**Background**
Pilots who race by onboard video buy a bare frame and add their own electronics. They need a frame for a 5-inch FPV racing quadcopter that survives gate strikes and is cheap to repair. We expect to sell 300 a year. We are a small model-aircraft firm with lathes, mills, a laser, a router, saws and several kinds of printer. Suppliers offer castings, mouldings, sheet metal, fasteners and finishing.

**Goals**
- Take four motors up to 28 mm across (M3 holes on a 16 mm circle) with 127 mm propellers. Discs stay at least 10 mm apart and 2 mm from the frame.
- Carry 0.4 kg of equipment at 12 N of thrust per motor. No motor may rise more than 1 mm at full thrust.
- Hold boards up to 36 x 36 mm on a 30.5 mm square of M3 holes, stacked 18 mm high.
- Hold a camera 19 mm wide and high, with an M2 screw in each side. Its body reaches 8 mm behind and 4 mm ahead of the screws; its lens is 14 mm across. Tilt: 20 to 45 degrees upward.
- Hold a 14 x 20 x 3 mm video transmitter and an 11 mm long SMA socket for a 60 mm antenna.
- Survive 100 N head-on below the camera, 20 N down on the antenna socket and 20 N aft at the antenna's tip.
- Allow one crashed corner to be replaced trackside with hand tools, keeping the rest.

**Constraints**
- At most 220 mm long, 210 mm wide and 40 mm high, without equipment.
- At most 75 g.
- The battery hangs underneath on a strap.
- Outdoor use, 0 to 40 °C, on damp grass.
- Materials and bought parts: at most 10 euros a frame.

## Design

**What the loads say**

1. **Thrust governs, not weight.** The equipment weighs 0.4 x 9.81 = 3.9 N, while four motors pull 48 N. Each motor support is a cantilever with 12 N at its end. The knocks size the nose and the antenna's seat.

**Placing four propellers around a cage**

2. **Motors stand 141 mm apart lengthwise and 153 mm across.** This leaves 14 mm and 26 mm between the 127 mm discs. The diagonal is 208 mm. The arms and the bottom plate lie below the motors' discs. The top plate may stand level with them, and the tip of its fork comes nearest, 3.2 mm from a disc in plan.

3. **Four separate arms, not one cross-shaped plate.** A one-piece cross needs a blank of about 198 x 187 mm, or 37,000 mm², and one broken corner scraps it. Four arm blanks of about 107 x 31 mm take 13,000 mm², and a crash costs one arm. The fibres can also follow each shank. An arm is the same from both faces, so two are turned over and one shape serves all corners.

4. **The arms lie under the bottom plate.** Thrust presses each arm up against a rounded lobe that reaches 5.8 mm past the outer bolt. An arm on top would lift away from that support. Levering about the lobe's tip, the inner bolt carries 12 x 56.7 / 19.8 = 34 N, against about 1,000 N of preload. The inner bolt also holds the standoff, so it does two jobs.

**Stiffness against ten euros**

5. **Plates and arms are 3K plain-weave carbon-epoxy, bought as sheet, though the price speaks against it.** A frame takes about 0.022 m² of sheet. If carbon-epoxy costs 500 euros per m², that is 11 euros, over the whole allowance. Phenolic laminate costs a fraction of that and routes on the same machine, but it is too soft. With E = 8 GPa, a 4 mm arm alone would bend 2.1 mm, and with the plates the motors would rise about 4 mm by estimate. Cutting the arm's share to 0.5 mm would need 6.4 mm arms with 1.6 times the mass, which by estimate takes the frame past 75 g.

6. **Arms are 3.5 mm thick.** At the outer bolt the section is about 12 mm wide, less a 3.2 mm hole. Stress is 12 x 62.5 / (8.7 x 3.5² / 6) = 42 MPa. The laminate bears roughly 500 MPa along its fibres, enough even with the hole's notch; stiffness and mass set the thickness. With E = 50 GPa along the fibres and a mean width of 11 mm, the arm alone bends 12 x 62.5³ / (3 x 50,000 x 39) = 0.5 mm. The plates add (4 - 2.1) x 8 / 50 = 0.3 mm, scaled from the phenolic estimate. For that the bottom plate's weave must follow the arms too: at 45 degrees to the fibres E is only about 15 GPa, and the plates would add (4 - 2.1) x 8 / 15 = 1.0 mm. With 3 mm arms the motors would rise 1.1 mm; with 4 mm arms the frame would weigh about 76 g. Price, mass and stiffness cannot all be met. I keep mass and stiffness here and report the price below.

**A cage for boards and camera**

7. **Four round standoffs hold the plates 20 mm apart.** They stand on a 45 x 34 mm rectangle, which takes a 36 mm board between its front and rear posts with 2 mm to spare at each end. Bought hexagon spacers would be cheaper, but printed mounts must grip these posts and turn on them. So the posts are turned from 6061-T6 to 5 mm, within 0.018 mm after anodising.

8. **The bottom plate is 3 mm thick and carries the nose guard.** The guard is a 5.3 mm wide arch with a free span of about 37 mm. Under 100 N it sees 100 x 37 / 8 = 460 N mm on 3 x 5.3² / 6 = 14 mm³. That is 33 MPa with fixed ends and 66 MPa if the ends give. I allow 100 MPa for the laminate. A separate bumper would add screws and mass.

9. **The camera sits between two swivelling cheeks.** A rigid U-bracket would fix its height. Each cheek slides 13 mm on its standoff and swings open to take the camera; the two M2 screws then lock the swing and the tilt, while friction alone holds the height. The camera's lower rear corner swings at √(8² + 9.5²) = 12.4 mm, and its axis is 9.5 mm above the plate. The corner therefore dips 2.9 mm, into a bay cut behind the guard. The top plate is forked so that the lens can look up.

10. **The top plate is 2 mm thick.** It carries little load: it ties the standoffs together, covers the electronics and keeps the transmitter's mount in place. An M3 x 8 screw then reaches 6 mm into the 7.5 mm thread.

**Radio gear at the tail**

11. **The mounts are printed in PA12.** Even a 3,000 euro mould would add 10 euros to each of the first year's 300 frames. Nylon is springy enough to grip a post without screws. The gripping bores are reamed to 4.9 mm, which gives 0.08 to 0.10 mm of interference.

12. **Antenna and transmitter have separate mounts.** The antenna mount grips both rear standoffs. The transmitter's cradle slides on above it and is trapped by the top plate, so it needs no fastener. The cradle begins 0.5 mm behind a 36 mm board, which leaves the stack the full 20 mm of height.

**Wires**

Motor leads run along the arms and enter through the open sides. The carbon conducts, so no bare joint may touch it. Three pairs of slots in the top plate take 2.5 mm cable ties. The battery strap goes round the bottom plate's 40 mm waist.

**Making**

- Arms and plates: routed from sheet, holes and outline in one setting, with the dust drawn off. Each arm's shank lies along the weave. The bottom plate's weave lies at 45 degrees to its length, within 6 degrees of the arms. Outlines and screw holes are broken by 0.3 mm, except where a standoff bears. Only the top plate's vents and slots need a 1 mm cutter.
- Standoffs: turned, drilled, tapped at both ends, tumbled, anodised.
- Mounts: printed with their bores upright; the gripping bores are then reamed.
- Bought: eight M3 x 12 and four M3 x 8 button heads, and four M3 lock nuts. One 2 mm key fits every screw.

**Assembly and service**

1. Put the arms under the bottom plate, claws curling toward the centre line.
2. Pass the outer bolts down and start the lock nuts.
3. Put threadlocker on the inner bolts, pass them up and screw on the standoffs.
4. Tighten the outer bolts to 1 N m, and the inner ones to 0.6 N m, holding each standoff in soft jaws.
5. Push on the cheeks, then the antenna mount, then the transmitter mount.
6. Fit the top plate with its four screws at 0.6 N m, also with threadlocker.

A broken arm comes off with two bolts while the cage stays closed. With a full 36 mm board, fit the camera before the stack: an open cheek can touch the board's corner.

**Check against the brief**

- Motor fit and propeller gaps: met. The M3 holes lie on a 16 mm circle and nothing stands beside a 28 mm motor; there are 14 mm between discs (10 asked) and 3.2 mm to the top plate (2 asked); above the arms the motor's own height sets the gap.
- 0.4 kg and 12 N per motor: strength met in the arm, at 42 MPa against roughly 500 MPa; the whole frame is to be tested.
- Motor rise of 1 mm: to be tested. The arm gives 0.5 mm and the plates an estimated 0.3 mm, together 0.8 mm, with the bottom plate's weave along the arms.
- Boards: height and hole pattern met, with 20 mm of height for an 18 mm stack and holes 30.5 mm apart. The fit of a full 36 mm board is to be tested, since it clears the closed cheeks by only 0.14 mm. Play in the post's and the stack's holes, 0.1 mm each way at both, can close that gap, so the cheeks' flats must first be cut deeper.
- Camera tilt: to be tested. By its sizes the camera tilts from 15 to 50 degrees, but only 0.2 mm remains under the top plate, and at steep tilt about 0.1 mm to a full 36 mm board. Printing tolerance or a cheek that slips in a crash can use that up. Before release the cheeks' pivot and the guard must move forward, and the cheeks sit lower.
- Transmitter and antenna socket: met, with a pocket of 14.5 x 20.5 x 4.8 mm, and 11 - 2.5 = 8.5 mm of socket for nut and antenna. But a full-height stack of 36 mm boards leaves only about 2 mm for leads ahead of the transmitter; their bend is still to be tried.
- 100 N on the nose: to be tested; the guard's sum gives 33 to 66 MPa, at 45 degrees to the fibres, where the laminate is weakest. A lens that stands ahead of the guard is not covered.
- Antenna knocks: to be tested. Below the sleeves only their grip, an estimated 21 to 34 N, stops the mount from sliding. A 20 N push straight down at the antenna's tip is its estimated limit. PA12 also relaxes with time and at 40 °C: unless the grip is shown to stay above 20 N, the mount's legs must reach down to the bottom plate.
- Trackside repair: to be tested, with a 2 mm key, a 5.5 mm spanner and soft-jawed pliers; the round standoff has no flats and may turn with its bolt, which needs fresh threadlocker.
- Size: met, at about 198 x 187 x 36 mm of the 220 x 210 x 40 mm allowed.
- Mass: to be tested by weighing; 71 g is specified. The arms and plates come to 33.8 cm³ x 1.57 g/cm³ = 53 g, and the standoffs, mounts, screws and nuts to 18 g.
- Battery strap: met for straps up to 30.5 - 5.7 = 24.8 mm wide, the space between the stack screws' heads, if the lowest board stands clear of the plate by the strap's thickness.
- Weather: to be tested; the laminate's cut edges are unsealed, and damp carbon can corrode the standoffs, screws and nuts that touch it. Edges and holes must be sealed, and corrosion-resistant screws and nuts chosen.
- Cost: **missed**. The carbon sheet alone comes to about 11 euros at the price assumed in point 5, and the rest is not costed. One arm shape, standard screws and mounts without moulds keep that rest low. Question to the buyer: may a frame cost more than 10 euros, by a sum still to be worked out, so that it can fly?

A sideways hit of about 35 N at a motor makes an arm slip: 0.2 x 950 N of friction at the outer bolt, divided by 76.5 / 14. The pilot must then straighten it.

**Dearer than the brief allows**

The model that follows has the carbon plates and the 3.5 mm carbon arms. Its release waits for the changes and tests above and for the buyer's answer on price.

design.py (build123d, millimetres) builds the pieces and their assembly, and ends with product, the parts list, where each made piece names the folder of its shop programs. Its other words: bodies: what moves as one, the first standing still; joins: how the copies of a body hold; joints: a tree, each at 0 in the pose drawn; holds_by: the pair that keeps a setting, or hand, or load; stops: copies that meet at the end of a range; order: each copy with the way it comes from, and how far; show: about six seconds of the product at work; carries: the load of its use; yearly: how many are made in a year; spec: the ratings, loads, sizes and flows of such a product; tools: tool points with their payload.

FILE: design.py
"""Bare 5-inch FPV racing frame: four claw-tipped arms under a guarded bottom plate, a vented top plate, printed mounts."""
import math

from build123d import *


# Stock
LAMINATE = "3K plain-weave carbon-epoxy laminate"
MOUNT_PLASTIC = "PA12"
ARM_T, BOTTOM_T, TOP_T = 3.5, 3, 2
EDGE_BREAK = 0.3  # on outlines and screw holes, but not where a standoff bears

# Fasteners: ISO 7380 M3 button heads, ISO 10511 M3 lock nuts
M3, M3_PITCH, M3_CLEAR = 3, 0.5, 3.2
ARM_BOLT_L, TOP_BOLT_L, BOLT_POINT = 12, 8, 0.35
HEAD_D, HEAD_H, HEAD_RIM, HEAD_CROWN_D, HEAD_DOME_R = 5.7, 1.65, 0.25, 2.6, 3
SOCKET_AF, SOCKET_DEPTH = 2, 1.1
NUT_AF, NUT_HEX_H, NUT_H, NUT_COLLAR_D, NUT_COLLAR_R = 5.5, 2.4, 4, 5.2, 0.5

# Layout: +x is the tail; each arm's axis runs from its standoff to its motor, 208 mm across the motors;
# 127 mm propellers clear the top plate by 3 mm
POST_X, POST_Y = 22.5, 17
ARM_ANGLE, ARM_LENGTH, BOLT_PITCH = 51, 76.5, 14
CORNERS = [(-1, -1), (-1, 1), (1, -1), (1, 1)]

# Standoff
POST_D, POST_H = 5, 20
POST_BAND = 0.018  # the outside is turned, and holds h8 once anodised: the sleeves grip on it
POST_THREAD, POST_CHAMFER, POST_LEAD_IN = 7.5, 0.1, 0.1  # M3 in both ends; small chamfers leave a full seat
POST_CORE_D = M3 - M3_PITCH

# Arm: the motor axis is the origin, +x points outward, the claw curls to +y
MOTOR_CIRCLE, MOTOR_CLOCK, MOTOR_RELIEF_D = 16, 45, 7.5  # 16 x 16 M3 motor face
PAD_HALF, PAD_CORNER_R = 15, 1.5
NECK, NECK_R = (-13.7, 6.7), 14
WAIST = (-42, 5.25)
SHOULDER_R = 20
ROOT_R, ROOT_TAPER = 4.2, 8  # clears the heads of the stack screws
CLAW_BACK = [(10.3, -10.2), (18.4, -4.1)]
CLAW_THROAT = [(7.3, 10.9), (14.2, 9.1)]
CLAW_TIP, CLAW_TIP_R = (25.2, 19.4), 0.6

# Bottom plate
STACK_PITCH = 30.5  # 30.5 x 30.5 M3 flight controller stack
LOBE_R = 5.8
SIDE_ANGLE, SIDE_R = 31, 24
END_ANGLE = 57
REAR_BAY_R = 38
CAMERA_BAY, CAMERA_BAY_R = (-22.5, 10.2), 2  # takes the camera's heel from 15 to 50 degrees of tilt
GUARD_NOSE, GUARD_R, GUARD_W = -41, 57, 5.3
GUARD_CORNER_R = 1.2
CROSS_OUTER, CROSS_W = 11.5, 2.5  # four vent slots on the diagonals
CROSS_INNER = 4  # they leave the centre joined

# Top plate: the half at +y
TOP_WAIST = 13.7
TOP_CORNER, TOP_CORNER_R = (POST_X, 22), 2
PRONG_OUTER, PRONG_INNER, PRONG_R = (-49.5, 13.2), (-49.5, 10.7), 1
FORK_ROOT, FORK_R = (-29.7, 5.9), 6.5
TAIL_CORNER, TAIL_R = (40, 6.5), 2
NOTCH_X, NOTCH_D, NOTCH_R = 40.5, 7, 0.8
VENT_IN, VENT_OUT, VENT_R = 3, 7.5, 0.6
VENTS = [
    [(-20.5, VENT_IN), (-13.7, VENT_IN), (-13.7, VENT_OUT)],
    [(-10.4, VENT_IN), (-4.5, VENT_IN), (-1.3, VENT_OUT), (-10.4, VENT_OUT)],
    [(1.3, VENT_IN), (9.6, VENT_IN), (9.6, VENT_OUT), (4.5, VENT_OUT)],
]
TIE_X, TIE_Y, TIE_L, TIE_W = (-23.5, 26, 34), 3.3, 3.2, 1.5  # for 2.5 mm cable ties
LEAD_HOLE_X, LEAD_HOLE_D = 30, 3
RING_X, RING_PITCH, RING_COUNT = 16.5, 8.3, 3
RING_STRAIGHT, RING_R, RING_SLOT_W, RING_WRAP = 2.8, 2.7, 1.2, 115

# Mounts: sleeves on the standoffs
SLEEVE_BORE, SLEEVE_LEAD_IN = POST_D - 0.1, 0.4  # reamed 0.1 tight
CAMERA_W, CAMERA_SCREW_D, CAMERA_HEAD_D = 19, 2.4, 4.4  # 19 mm micro camera, an M2 screw in each side
CHEEK_D, CHEEK_H, CHEEK_T = 10, 7, 3
CHEEK_REACH, CHEEK_NOSE_R = 13, 3
CHEEK_HEEL, CHEEK_BLEND_R = (-3.5, 2.8), 2
CHEEK_PIVOT, CHEEK_SEAT, CHEEK_BACK_ANGLE = 8, 5, 68  # the tilted camera's heel dips behind the guard
CHEEK_FLAT = 4  # clears the corner of a 36 x 36 board
CHEEK_SLIT_W = 0.8  # lets the nylon sleeve spring on its standoff as a soft one does
CHEEK_LIFT, FAR_CHEEK_OPEN = 6, 40  # as set by hand

# Antenna mount: its origin lies between the rear standoffs, level with the sleeves' lower ends
REAR_SLEEVE_D, REAR_SLEEVE_H = 8.2, 6
LEG_ANGLE, LEG_W, LEG_H, LEG_DROP = 39, 5.2, 7.5, 6  # the legs' heels bear on the standoffs below the sleeves
LEG_SLOT_L, LEG_SLOT_W = 15, 2.5  # splits each leg into two leaves that spring its sleeve as a soft one springs
SMA_SEAT, ANTENNA_RISE = (19.5, 3), 25  # the middle of the ring's rear face; the antenna's nut lies clear behind the tail
SMA_RING_D, SMA_RING_T = 10, 2.5
SMA_D, SMA_FLANGE_AF, SMA_ROOM = 6.7, 8.4, 10  # SMA bulkhead, 1/4-36 x 11 long, its 8 mm hexagon keyed between the legs
MOUNT_BLEND_R, MOUNT_GAP = 1, 0.5

# Transmitter mount
TRANSMITTER, TRANSMITTER_PLAY = (14, 20), 0.5  # 14 x 20 x 3 video transmitter
CRADLE_FRONT = 18.5  # leaves the cage's whole height to a 36 x 36 stack
CRADLE_H, CRADLE_WALL, CRADLE_CORNER_R = 6, 1.2, 2  # leaves 1.8 above the transmitter for plug, leads and tie
CRADLE_MOUTH, CRADLE_BAR, CRADLE_KEEL = 15, 5, 2.2  # both ends are open for leads and air; a 2.5 mm tie straps the transmitter to the bar
EYE_H, EYE_WEB, EYE_BORE = 2, 5, POST_D + 0.4  # the eyes slide on as printed
CRADLE_L, CRADLE_W = (size + TRANSMITTER_PLAY + 2 * CRADLE_WALL for size in TRANSMITTER)
CRADLE_X = CRADLE_FRONT + CRADLE_L / 2 - POST_X

# Heights: the frame stands on the tips of its outer arm bolts
BOTTOM_Z = ARM_BOLT_L - BOTTOM_T
ARM_Z = BOTTOM_Z - ARM_T
POST_Z = BOTTOM_Z + BOTTOM_T
TOP_Z = POST_Z + POST_H
CHEEK_Z = POST_Z + CHEEK_LIFT + CHEEK_H / 2
CRADLE_Z = TOP_Z - CRADLE_H
ANTENNA_Z = TOP_Z - EYE_H - REAR_SLEEVE_H


def polar(start, length, angle):
    return (start[0] + length * math.cos(math.radians(angle)), start[1] + length * math.sin(math.radians(angle)))


def flipped(point):
    return (point[0], -point[1])


def four(point):
    return [(sx * point[0], sy * point[1]) for sx, sy in CORNERS]


def both(point):
    return [point, flipped(point)]


def corners_at(sketch, points):
    return [sketch.vertices().sort_by_distance((*p, 0))[0] for p in points]


def face_edges(part, seat_z=None):
    """The edges of both flat faces, less the rims on which the standoffs bear at seat_z."""
    levels = part.edges().filter_by(Plane.XY).group_by(Axis.Z)
    seats = [] if seat_z is None else [Vector(x, y, seat_z) for x, y in POST_HOLES]
    return [e for e in levels[0] + levels[-1] if not any(e.is_closed and (e.arc_center - seat).length < 1e-3 for seat in seats)]


POST = (POST_X, POST_Y)
OUTER_BOLT = polar(POST, BOLT_PITCH, ARM_ANGLE)
MOTOR = polar(POST, ARM_LENGTH, ARM_ANGLE)
ARM_HOLES = [(-ARM_LENGTH, 0), (BOLT_PITCH - ARM_LENGTH, 0), *four(polar((0, 0), MOTOR_CIRCLE / 2, MOTOR_CLOCK))]
POST_HOLES = four(POST)
BOTTOM_HOLES = [*POST_HOLES, *four(OUTER_BOLT), *four((STACK_PITCH / 2, STACK_PITCH / 2))]
STACK_BEARING = math.degrees(math.atan2(POST_Y - STACK_PITCH / 2, POST_X - STACK_PITCH / 2))


def arm_outline():
    root = polar((-ARM_LENGTH, 0), ROOT_R, 90 + ROOT_TAPER)
    shoulder, pad = polar(root, BOLT_PITCH, ROOT_TAPER), (0, PAD_HALF)
    with BuildSketch() as outline:
        with BuildLine():
            Line(root, shoulder)
            ThreePointArc(shoulder, WAIST, NECK)
            Line(NECK, pad)
            mirror(about=Plane.XZ)
            ThreePointArc(root, (-ARM_LENGTH - ROOT_R, 0), flipped(root))
            for flank in ([pad, *CLAW_THROAT], [flipped(pad), *CLAW_BACK]):
                sweep_out = ThreePointArc(*flank)
                TangentArc(sweep_out @ 1, CLAW_TIP, tangent=sweep_out % 1)
        make_face()
        for points, radius in ((both(shoulder), SHOULDER_R), (both(NECK), NECK_R), (both(pad), PAD_CORNER_R), ([CLAW_TIP], CLAW_TIP_R)):
            fillet(corners_at(outline, points), radius)
    return outline.sketch


def make_arm():
    outline = arm_outline()
    with BuildPart() as arm:
        extrude(outline, ARM_T, dir=(0, 0, 1))
        with Locations(*ARM_HOLES):
            Hole(M3_CLEAR / 2)
        Hole(MOTOR_RELIEF_D / 2)
        chamfer(face_edges(arm), EDGE_BREAK)
    return arm.part


def bottom_outline():
    side, end = polar(OUTER_BOLT, LOBE_R, SIDE_ANGLE + 90), polar(OUTER_BOLT, LOBE_R, END_ANGLE - 90)
    side_root = (0, side[1] - side[0] * math.tan(math.radians(SIDE_ANGLE)))
    end_root = (end[0] - end[1] / math.tan(math.radians(END_ANGLE)), 0)
    bay_mouth = (-end_root[0] - CAMERA_BAY[1] / math.tan(math.radians(END_ANGLE)), CAMERA_BAY[1])
    with BuildSketch() as outline:
        with BuildLine():
            Line(side_root, side)
            ThreePointArc(side, polar(OUTER_BOLT, LOBE_R, ARM_ANGLE), end)
            mirror(about=Plane.YZ)
            Line(end, end_root)
            Polyline((-end[0], end[1]), bay_mouth, CAMERA_BAY, (CAMERA_BAY[0], 0))
            mirror(about=Plane.XZ)
        make_face()
        fillet(corners_at(outline, both(side_root)), SIDE_R)
        fillet(corners_at(outline, [end_root]), REAR_BAY_R)
        fillet(corners_at(outline, [*both(bay_mouth), *both(CAMERA_BAY)]), CAMERA_BAY_R)
        with BuildSketch() as guard:
            with Locations((GUARD_NOSE + GUARD_R, 0)):
                Circle(GUARD_R)
                Circle(GUARD_R - GUARD_W, mode=Mode.SUBTRACT)
            Rectangle(GUARD_R, 2 * OUTER_BOLT[1], align=(Align.MAX, Align.CENTER), mode=Mode.INTERSECT)
        guard_ends = [v for v in outline.vertices() if any(v.distance_to(arc) < 1e-3 for arc in guard.edges().filter_by(GeomType.CIRCLE))]
        fillet([v for v in guard_ends if abs(v.Y) > GUARD_W], GUARD_CORNER_R)
    return outline.sketch


def cross_outlines():
    with BuildSketch() as slots:
        with PolarLocations((CROSS_INNER + CROSS_OUTER) / 2, 4, 45):
            SlotCenterToCenter(CROSS_OUTER - CROSS_INNER, CROSS_W)
    return slots.sketch


def make_bottom_plate():
    outline, vents = bottom_outline(), cross_outlines()
    with BuildPart() as plate:
        extrude(outline, BOTTOM_T, dir=(0, 0, 1))
        with Locations(*BOTTOM_HOLES):
            Hole(M3_CLEAR / 2)
        chamfer(face_edges(plate, seat_z=BOTTOM_T), EDGE_BREAK)
        extrude(vents, BOTTOM_T, dir=(0, 0, 1), mode=Mode.SUBTRACT)
    return plate.part


def top_outline():
    front = (-TOP_CORNER[0], TOP_CORNER[1])
    with BuildSketch() as outline:
        with BuildLine():
            Polyline((FORK_ROOT[0], 0), FORK_ROOT, PRONG_INNER, PRONG_OUTER, front)
            ThreePointArc(front, (0, TOP_WAIST), TOP_CORNER)
            Polyline(TOP_CORNER, TAIL_CORNER, (TAIL_CORNER[0], 0))
            mirror(about=Plane.XZ)
        make_face()
        with Locations((NOTCH_X, 0)):
            Circle(NOTCH_D / 2, mode=Mode.SUBTRACT)
        for points, radius in (([FORK_ROOT], FORK_R), ([PRONG_INNER, PRONG_OUTER], PRONG_R), ([front, TOP_CORNER], TOP_CORNER_R), ([TAIL_CORNER], TAIL_R), ([(TAIL_CORNER[0], NOTCH_D / 2)], NOTCH_R)):
            fillet(corners_at(outline, [q for p in points for q in both(p)]), radius)
    return outline.sketch


def vent_outlines():
    with BuildSketch() as vents:
        for vent in VENTS:
            Polygon(*vent, align=None)
        fillet(vents.vertices(), VENT_R)
        mirror(about=Plane.XZ)
    return vents.sketch


def tie_outlines():
    with BuildSketch() as slots:
        with Locations(*[p for x in TIE_X for p in both((x, TIE_Y))]):
            SlotOverall(TIE_L, TIE_W)
    return slots.sketch


def ring_outlines():
    with BuildLine() as path:
        straight = Line((-RING_STRAIGHT / 2, RING_R), (RING_STRAIGHT / 2, RING_R))
        JernArc(straight @ 1, straight % 1, RING_R, -RING_WRAP)
    with BuildSketch() as hook:
        offset(path.wire(), RING_SLOT_W / 2)
        make_face()
    with BuildSketch() as rings:
        with Locations((RING_X, 0)), GridLocations(0, RING_PITCH, 1, RING_COUNT), PolarLocations(0, 2):
            add(hook.sketch)
    return rings.sketch


def make_top_plate():
    outline, openings = top_outline(), [vent_outlines(), ring_outlines(), tie_outlines()]
    with BuildPart() as plate:
        extrude(outline, TOP_T, dir=(0, 0, 1))
        with Locations(*POST_HOLES):
            Hole(M3_CLEAR / 2)
        chamfer(face_edges(plate, seat_z=0), EDGE_BREAK)
        with Locations((LEAD_HOLE_X, 0)):
            Hole(LEAD_HOLE_D / 2)
        for sketch in openings:
            extrude(sketch, TOP_T, dir=(0, 0, 1), mode=Mode.SUBTRACT)
    return plate.part


def make_standoff():
    with BuildPart() as post:
        Cylinder(POST_D / 2, POST_H, align=(Align.CENTER, Align.CENTER, Align.MIN))
        chamfer(face_edges(post), POST_CHAMFER)
        Hole(POST_CORE_D / 2)
        with Locations(Plane.XY.offset(POST_H), Plane.YX):
            CounterSinkHole(M3 / 2, M3 / 2 + POST_LEAD_IN, POST_THREAD, 90)
    return post.part


def bore_edges(part, bore=SLEEVE_BORE):
    return [e for e in part.edges().filter_by(GeomType.CIRCLE) if abs(e.radius - bore / 2) < 1e-3]


def make_camera_cheek():
    """The standoff is the z axis; the wing points to -x and meets the camera at +y. Turned over, it is the other cheek."""
    seat = POST_Y - CAMERA_W / 2
    with BuildPart() as cheek:
        with BuildSketch() as plan:
            Circle(CHEEK_D / 2)
            Polygon((0, 0), polar((0, 0), CHEEK_D / 2, CHEEK_BACK_ANGLE), (-CHEEK_SEAT, seat), (-CHEEK_REACH, seat), (-CHEEK_REACH, seat - CHEEK_T), CHEEK_HEEL, align=None)
            fillet(corners_at(plan, [CHEEK_HEEL]), CHEEK_BLEND_R)
            with PolarLocations(CHEEK_FLAT, 1, STACK_BEARING):
                Rectangle(CHEEK_D, CHEEK_D, align=(Align.MIN, Align.CENTER), mode=Mode.SUBTRACT)
        extrude(amount=CHEEK_H / 2, both=True)
        fillet(cheek.faces().sort_by(Axis.X)[0].edges().filter_by(Axis.Y), CHEEK_NOSE_R)
        with Locations(Plane.XZ), Locations((-CHEEK_PIVOT, 0)):
            CounterBoreHole(CAMERA_SCREW_D / 2, CAMERA_HEAD_D / 2, seat - CHEEK_T, seat)
        Hole(SLEEVE_BORE / 2)
        chamfer(bore_edges(cheek), SLEEVE_LEAD_IN)
        Box(CHEEK_D, CHEEK_SLIT_W, CHEEK_H, rotation=(0, 0, STACK_BEARING), align=(Align.MIN, Align.CENTER, Align.CENTER), mode=Mode.SUBTRACT)
    return cheek.part


def make_antenna_mount():
    """Two sprung sleeves on the rear standoffs; deep legs pass under the transmitter to a ring for the antenna socket."""
    leg = Plane((0, POST_Y), x_dir=polar((0, 0), 1, -LEG_ANGLE), z_dir=(0, 0, 1))
    rise = polar((0, 0), 1, ANTENNA_RISE)
    seat = Plane((SMA_SEAT[0], 0, SMA_SEAT[1]), x_dir=(0, 1, 0), z_dir=(rise[0], 0, rise[1]))
    with BuildPart() as mount:
        with BuildSketch(leg.offset(-LEG_DROP)) as plan:
            Circle(REAR_SLEEVE_D / 2)
            Rectangle(2 * POST_Y, LEG_W, align=(Align.MIN, Align.CENTER))
            fillet(corners_at(plan, both((REAR_SLEEVE_D / 2, LEG_W / 2))), MOUNT_BLEND_R)
        extrude(amount=LEG_DROP + REAR_SLEEVE_H)
        with BuildSketch(Plane(leg.origin, x_dir=leg.x_dir, z_dir=-leg.y_dir)):
            Polygon((-REAR_SLEEVE_D, 0), (-REAR_SLEEVE_D, -LEG_DROP), (LEG_DROP, -LEG_DROP), (0, 0), align=None)
        extrude(amount=REAR_SLEEVE_D, both=True, mode=Mode.SUBTRACT)
        with BuildSketch(Plane.YZ) as cradle_room:
            with Locations((0, LEG_H - LEG_DROP)):
                Rectangle(CRADLE_W + 2 * MOUNT_GAP, CRADLE_H, align=(Align.CENTER, Align.MIN))
            fillet(cradle_room.vertices(), MOUNT_BLEND_R)
        extrude(amount=CRADLE_X + CRADLE_L / 2 + MOUNT_GAP, mode=Mode.SUBTRACT)
        with Locations(leg):
            Hole(SLEEVE_BORE / 2)
        chamfer([e for e in mount.edges(Select.NEW) if e.geom_type != GeomType.LINE], SLEEVE_LEAD_IN)
        with BuildSketch(leg):
            SlotCenterPoint((LEG_SLOT_L / 2, 0), (0, 0), LEG_SLOT_W)
        extrude(amount=LEG_DROP + REAR_SLEEVE_H, both=True, mode=Mode.SUBTRACT)
        split(bisect_by=Plane.XZ, keep=Keep.BOTTOM)
        mirror(about=Plane.XZ)
        split(bisect_by=seat, keep=Keep.BOTTOM)
        with BuildSketch(seat):
            Circle(SMA_RING_D / 2)
        extrude(amount=-SMA_RING_T)
        with BuildSketch(seat.offset(-SMA_RING_T)):
            RegularPolygon(SMA_FLANGE_AF / 2, 6, major_radius=False, rotation=30)
            Rectangle(SMA_FLANGE_AF, SMA_RING_D, align=(Align.CENTER, Align.MIN))
        extrude(amount=-SMA_ROOM, mode=Mode.SUBTRACT)
        with Locations(seat):
            Hole(SMA_D / 2, SMA_RING_T)
    return mount.part


# An open cradle under the tail; its eyes are shut in between the antenna mount's sleeves and the top plate
def make_transmitter_mount():
    eyes = both((0, POST_Y))
    with BuildPart() as mount:
        with BuildSketch(Plane.XY.offset(CRADLE_H)):
            Rectangle(EYE_WEB, 2 * POST_Y)
            with Locations(*eyes):
                Circle(REAR_SLEEVE_D / 2)
        extrude(amount=-EYE_H)
        with BuildSketch(), Locations((CRADLE_X, 0)):
            RectangleRounded(CRADLE_L, CRADLE_W, CRADLE_CORNER_R)
        extrude(amount=CRADLE_H)
        with BuildSketch(Plane.XY.offset(CRADLE_WALL)), Locations((CRADLE_X, 0)):
            Rectangle(CRADLE_L - 2 * CRADLE_WALL, CRADLE_W - 2 * CRADLE_WALL)
        extrude(amount=CRADLE_H, mode=Mode.SUBTRACT)
        with BuildSketch(), Locations((CRADLE_X, 0)), GridLocations(CRADLE_L + CRADLE_BAR, 0, 2, 1):
            RectangleRounded(CRADLE_L, CRADLE_MOUTH, MOUNT_BLEND_R)
        extrude(amount=CRADLE_H, mode=Mode.SUBTRACT)
        with BuildSketch(Plane.YZ.offset(CRADLE_X)):
            Trapezoid(CRADLE_MOUTH, CRADLE_KEEL, 60, align=(Align.CENTER, Align.MIN), rotation=180)
        extrude(amount=CRADLE_BAR / 2, both=True)
        with Locations(*eyes):
            Hole(EYE_BORE / 2)
        chamfer(bore_edges(mount, EYE_BORE), EDGE_BREAK)
    return mount.part


def make_button_screw(length):
    with BuildPart() as screw:
        with BuildSketch(Plane.XZ):
            with BuildLine():
                Polyline((HEAD_CROWN_D / 2, HEAD_H), (0, HEAD_H), (0, -length), (M3 / 2 - BOLT_POINT, -length), (M3 / 2, BOLT_POINT - length), (M3 / 2, 0), (HEAD_D / 2, 0), (HEAD_D / 2, HEAD_RIM))
                RadiusArc((HEAD_CROWN_D / 2, HEAD_H), (HEAD_D / 2, HEAD_RIM), HEAD_DOME_R)
            make_face()
        revolve(axis=Axis.Z)
        with BuildSketch(Plane.XY.offset(HEAD_H)):
            RegularPolygon(SOCKET_AF / 2, 6, major_radius=False)
        extrude(amount=-SOCKET_DEPTH, mode=Mode.SUBTRACT)
    return screw.part


def make_lock_nut():
    with BuildPart() as nut:
        with BuildSketch():
            RegularPolygon(NUT_AF / 2, 6, major_radius=False)
        extrude(amount=NUT_HEX_H)
        Cylinder(NUT_COLLAR_D / 2, NUT_H, align=(Align.CENTER, Align.CENTER, Align.MIN))
        fillet(nut.edges().sort_by(Axis.Z)[-1], NUT_COLLAR_R)
        Hole(M3 / 2)
    return nut.part


def arm_place(sx, sy):
    """Two arms lie face up and two face down, so that every claw curls toward the centre line."""
    heading = math.degrees(math.atan2(sy * (MOTOR[1] - POST_Y), sx * (MOTOR[0] - POST_X)))
    place = Location((sx * MOTOR[0], sy * MOTOR[1], ARM_Z), (0, 0, heading))
    return place * Location((0, 0, ARM_T), (180, 0, 0)) if sx == sy else place


if __name__ == "__main__":
    arm, standoff, cheek, nut = make_arm(), make_standoff(), make_camera_cheek(), make_lock_nut()
    arm_bolt, top_bolt = make_button_screw(ARM_BOLT_L), make_button_screw(TOP_BOLT_L)
    assembly = Compound(children=[
        Location((0, 0, BOTTOM_Z)) * make_bottom_plate(),  # Bottom plate-1
        *[arm_place(sx, sy) * arm for sx, sy in CORNERS],  # Arm
        *[Location((x, y, POST_Z)) * arm_bolt for x, y in four(OUTER_BOLT)],  # Arm bolt
        *[Location((x, y, ARM_Z), (180, 0, 0)) * nut for x, y in four(OUTER_BOLT)],  # Lock nut
        *[Location((x, y, ARM_Z), (180, 0, 0)) * arm_bolt for x, y in four(POST)],  # Arm bolt
        *[Location((x, y, POST_Z)) * standoff for x, y in four(POST)],  # Standoff
        Location((-POST_X, -POST_Y, CHEEK_Z)) * cheek,  # Camera cheek-1
        Location((-POST_X, POST_Y, CHEEK_Z), (180, 0, FAR_CHEEK_OPEN)) * cheek,  # Camera cheek-2
        Location((POST_X, 0, ANTENNA_Z)) * make_antenna_mount(),  # Antenna mount-1
        Location((POST_X, 0, CRADLE_Z)) * make_transmitter_mount(),  # Transmitter mount-1
        Location((0, 0, TOP_Z)) * make_top_plate(),  # Top plate-1
        *[Location((x, y, TOP_Z + TOP_T)) * top_bolt for x, y in four(POST)],  # Top bolt
    ])

UP, DOWN = [0, 0, 1], [0, 0, -1]
CHEEK_TRAVEL, CHEEK_SWING = [-CHEEK_LIFT, POST_H - CHEEK_H - CHEEK_LIFT], 60
PAYLOAD_KG = 0.4  # an estimate of a 5-inch racer's motors, boards and battery
MOTOR_THRUST, ANTENNA_KNOCK, GUARD_KNOCK = 12, 20, 100  # newtons, estimates
ANTENNA_L = 60
ANTENNA_FOOT = (POST_X + SMA_SEAT[0], ANTENNA_Z + SMA_SEAT[1])
ANTENNA_TIP = polar(ANTENNA_FOOT, ANTENNA_L, ANTENNA_RISE)
CARBON, RED = "#38393b plastic", "#e22b2b plastic"


def copies(name, first=1, last=4):
    return [f"{name}-{n}" for n in range(first, last + 1)]


product = {
    "name": "5-inch FPV racing quadcopter frame",
    "yearly": 300,
    "pieces": {
        "Bottom plate": {"folder": "bottom_plate", "material": LAMINATE, "finish": CARBON},
        "Arm": {"folder": "arm", "material": LAMINATE, "finish": CARBON},
        "Top plate": {"folder": "top_plate", "material": LAMINATE, "finish": CARBON},
        "Standoff": {"folder": "standoff", "material": "aluminium 6061-T6", "finish": "#b8482a anodised aluminium"},
        "Camera cheek": {"folder": "camera_cheek", "material": MOUNT_PLASTIC, "finish": RED},
        "Antenna mount": {"folder": "antenna_mount", "material": MOUNT_PLASTIC, "finish": RED},
        "Transmitter mount": {"folder": "transmitter_mount", "material": MOUNT_PLASTIC, "finish": RED},
        "Arm bolt": {"bought": f"ISO7380 M3x{ARM_BOLT_L}", "finish": "blackened steel"},
        "Top bolt": {"bought": f"ISO7380 M3x{TOP_BOLT_L}", "finish": "blackened steel"},
        "Lock nut": {"bought": "ISO10511 M3", "finish": "zinc steel"},
    },
    "bodies": {"frame": ["Bottom plate-1"], "near cheek": ["Camera cheek-1"], "far cheek": ["Camera cheek-2"]},
    # The two sprung, reamed sleeves push on and hold with about 30 N together; the mounts and what they carry weigh 0.2 N.
    "joins": [["Antenna mount-1", post, "press"] for post in copies("Standoff", 3, 4)],
    # Nothing moves in flight. Each cheek is set by hand: it swivels and slides on its standoff, its slit sleeve
    # keeps the setting with about 15 N, and the camera's two screws then stop the swivel
    "joints": [
        {"name": "near cheek", "type": "turn-slide", "on": "frame", "moves": "near cheek", "at": [-POST_X, -POST_Y, CHEEK_Z], "axis": UP, "range": CHEEK_TRAVEL, "holds_by": ["Camera cheek-1", "Standoff-1"]},
        {"name": "far cheek", "type": "turn-slide", "on": "frame", "moves": "far cheek", "at": [-POST_X, POST_Y, CHEEK_Z], "axis": UP, "range": CHEEK_TRAVEL, "holds_by": ["Camera cheek-2", "Standoff-2"]},
    ],
    "stops": [
        {"joint": f"{side} cheek.slide", "at": end, "between": [name, plate]}
        for side, name in zip(("near", "far"), copies("Camera cheek", 1, 2)) for end, plate in zip(CHEEK_TRAVEL, ("Bottom plate-1", "Top plate-1"))
    ],
    # The outer arm bolts take 1 N m, of which the lock nut's drag uses up to 0.43: 950 N of clamp at least.
    # The bolts in the standoffs take 0.6 N m and medium threadlocker, which is not listed as a join
    # The rear mounts are pushed on until the eyes are flush with the standoffs' tops, where the top plate meets them
    "order": [
        {"put": ["Bottom plate-1"]},
        {"put": copies("Arm"), "from": DOWN, "travel": 15},
        {"put": copies("Arm bolt"), "from": UP, "travel": 20},
        {"put": copies("Lock nut"), "from": DOWN, "travel": 10},
        {"put": copies("Arm bolt", 5, 8), "from": DOWN, "travel": 20},
        {"put": copies("Standoff"), "from": UP, "travel": 15},
        {"put": copies("Camera cheek", 1, 2), "from": UP, "travel": 20},
        {"put": ["Antenna mount-1"], "from": UP, "travel": 15},
        {"put": ["Transmitter mount-1"], "from": UP, "travel": 15},
        {"put": ["Top plate-1"], "from": UP, "travel": 15},
        {"put": copies("Top bolt"), "from": UP, "travel": 15},
    ],
    "show": [
        {"move": {"near cheek.turn": CHEEK_SWING, "far cheek.turn": FAR_CHEEK_OPEN - CHEEK_SWING}, "seconds": 1.2},
        {"move": {"near cheek.slide": 5, "far cheek.slide": 5}, "seconds": 1},
        {"move": {"near cheek.slide": -3, "far cheek.slide": -3}, "seconds": 1.2},
        {"move": {"near cheek.slide": 0, "far cheek.slide": 0}, "seconds": 0.8},
        {"move": {"near cheek.turn": 0, "far cheek.turn": FAR_CHEEK_OPEN}, "seconds": 1.8},
    ],
    # Sold bare: motors, propellers, boards, cables and battery are the builder's, so it has no drives and no supply rails
    "tools": [{"on": "Bottom plate-1", "at": [0, 0, BOTTOM_Z], "payload_kg": PAYLOAD_KG}],
    "carries": [{"on": ["Bottom plate-1"], "newtons": round(9.81 * PAYLOAD_KG)}],
    "spec": {
        "grams": 71,
        "mates": [["Bottom plate-1", f"holes {STACK_PITCH}"], *[[name, f"PCD {MOTOR_CIRCLE}"] for name in copies("Arm")]],
        "loads": [
            *[{"on": name, "newtons": MOTOR_THRUST, "way": UP, "at": [x, y, BOTTOM_Z]} for name, (x, y) in zip(copies("Arm"), four(MOTOR))],
            *[{"on": "Antenna mount-1", "newtons": ANTENNA_KNOCK, "way": way, "at": [x, 0, z]} for way, (x, z) in ((DOWN, ANTENNA_FOOT), ([1, 0, 0], ANTENNA_TIP))],
            {"on": "Bottom plate-1", "newtons": GUARD_KNOCK, "way": [1, 0, 0], "at": [GUARD_NOSE, 0, BOTTOM_Z + BOTTOM_T / 2]},
        ],
    },
}
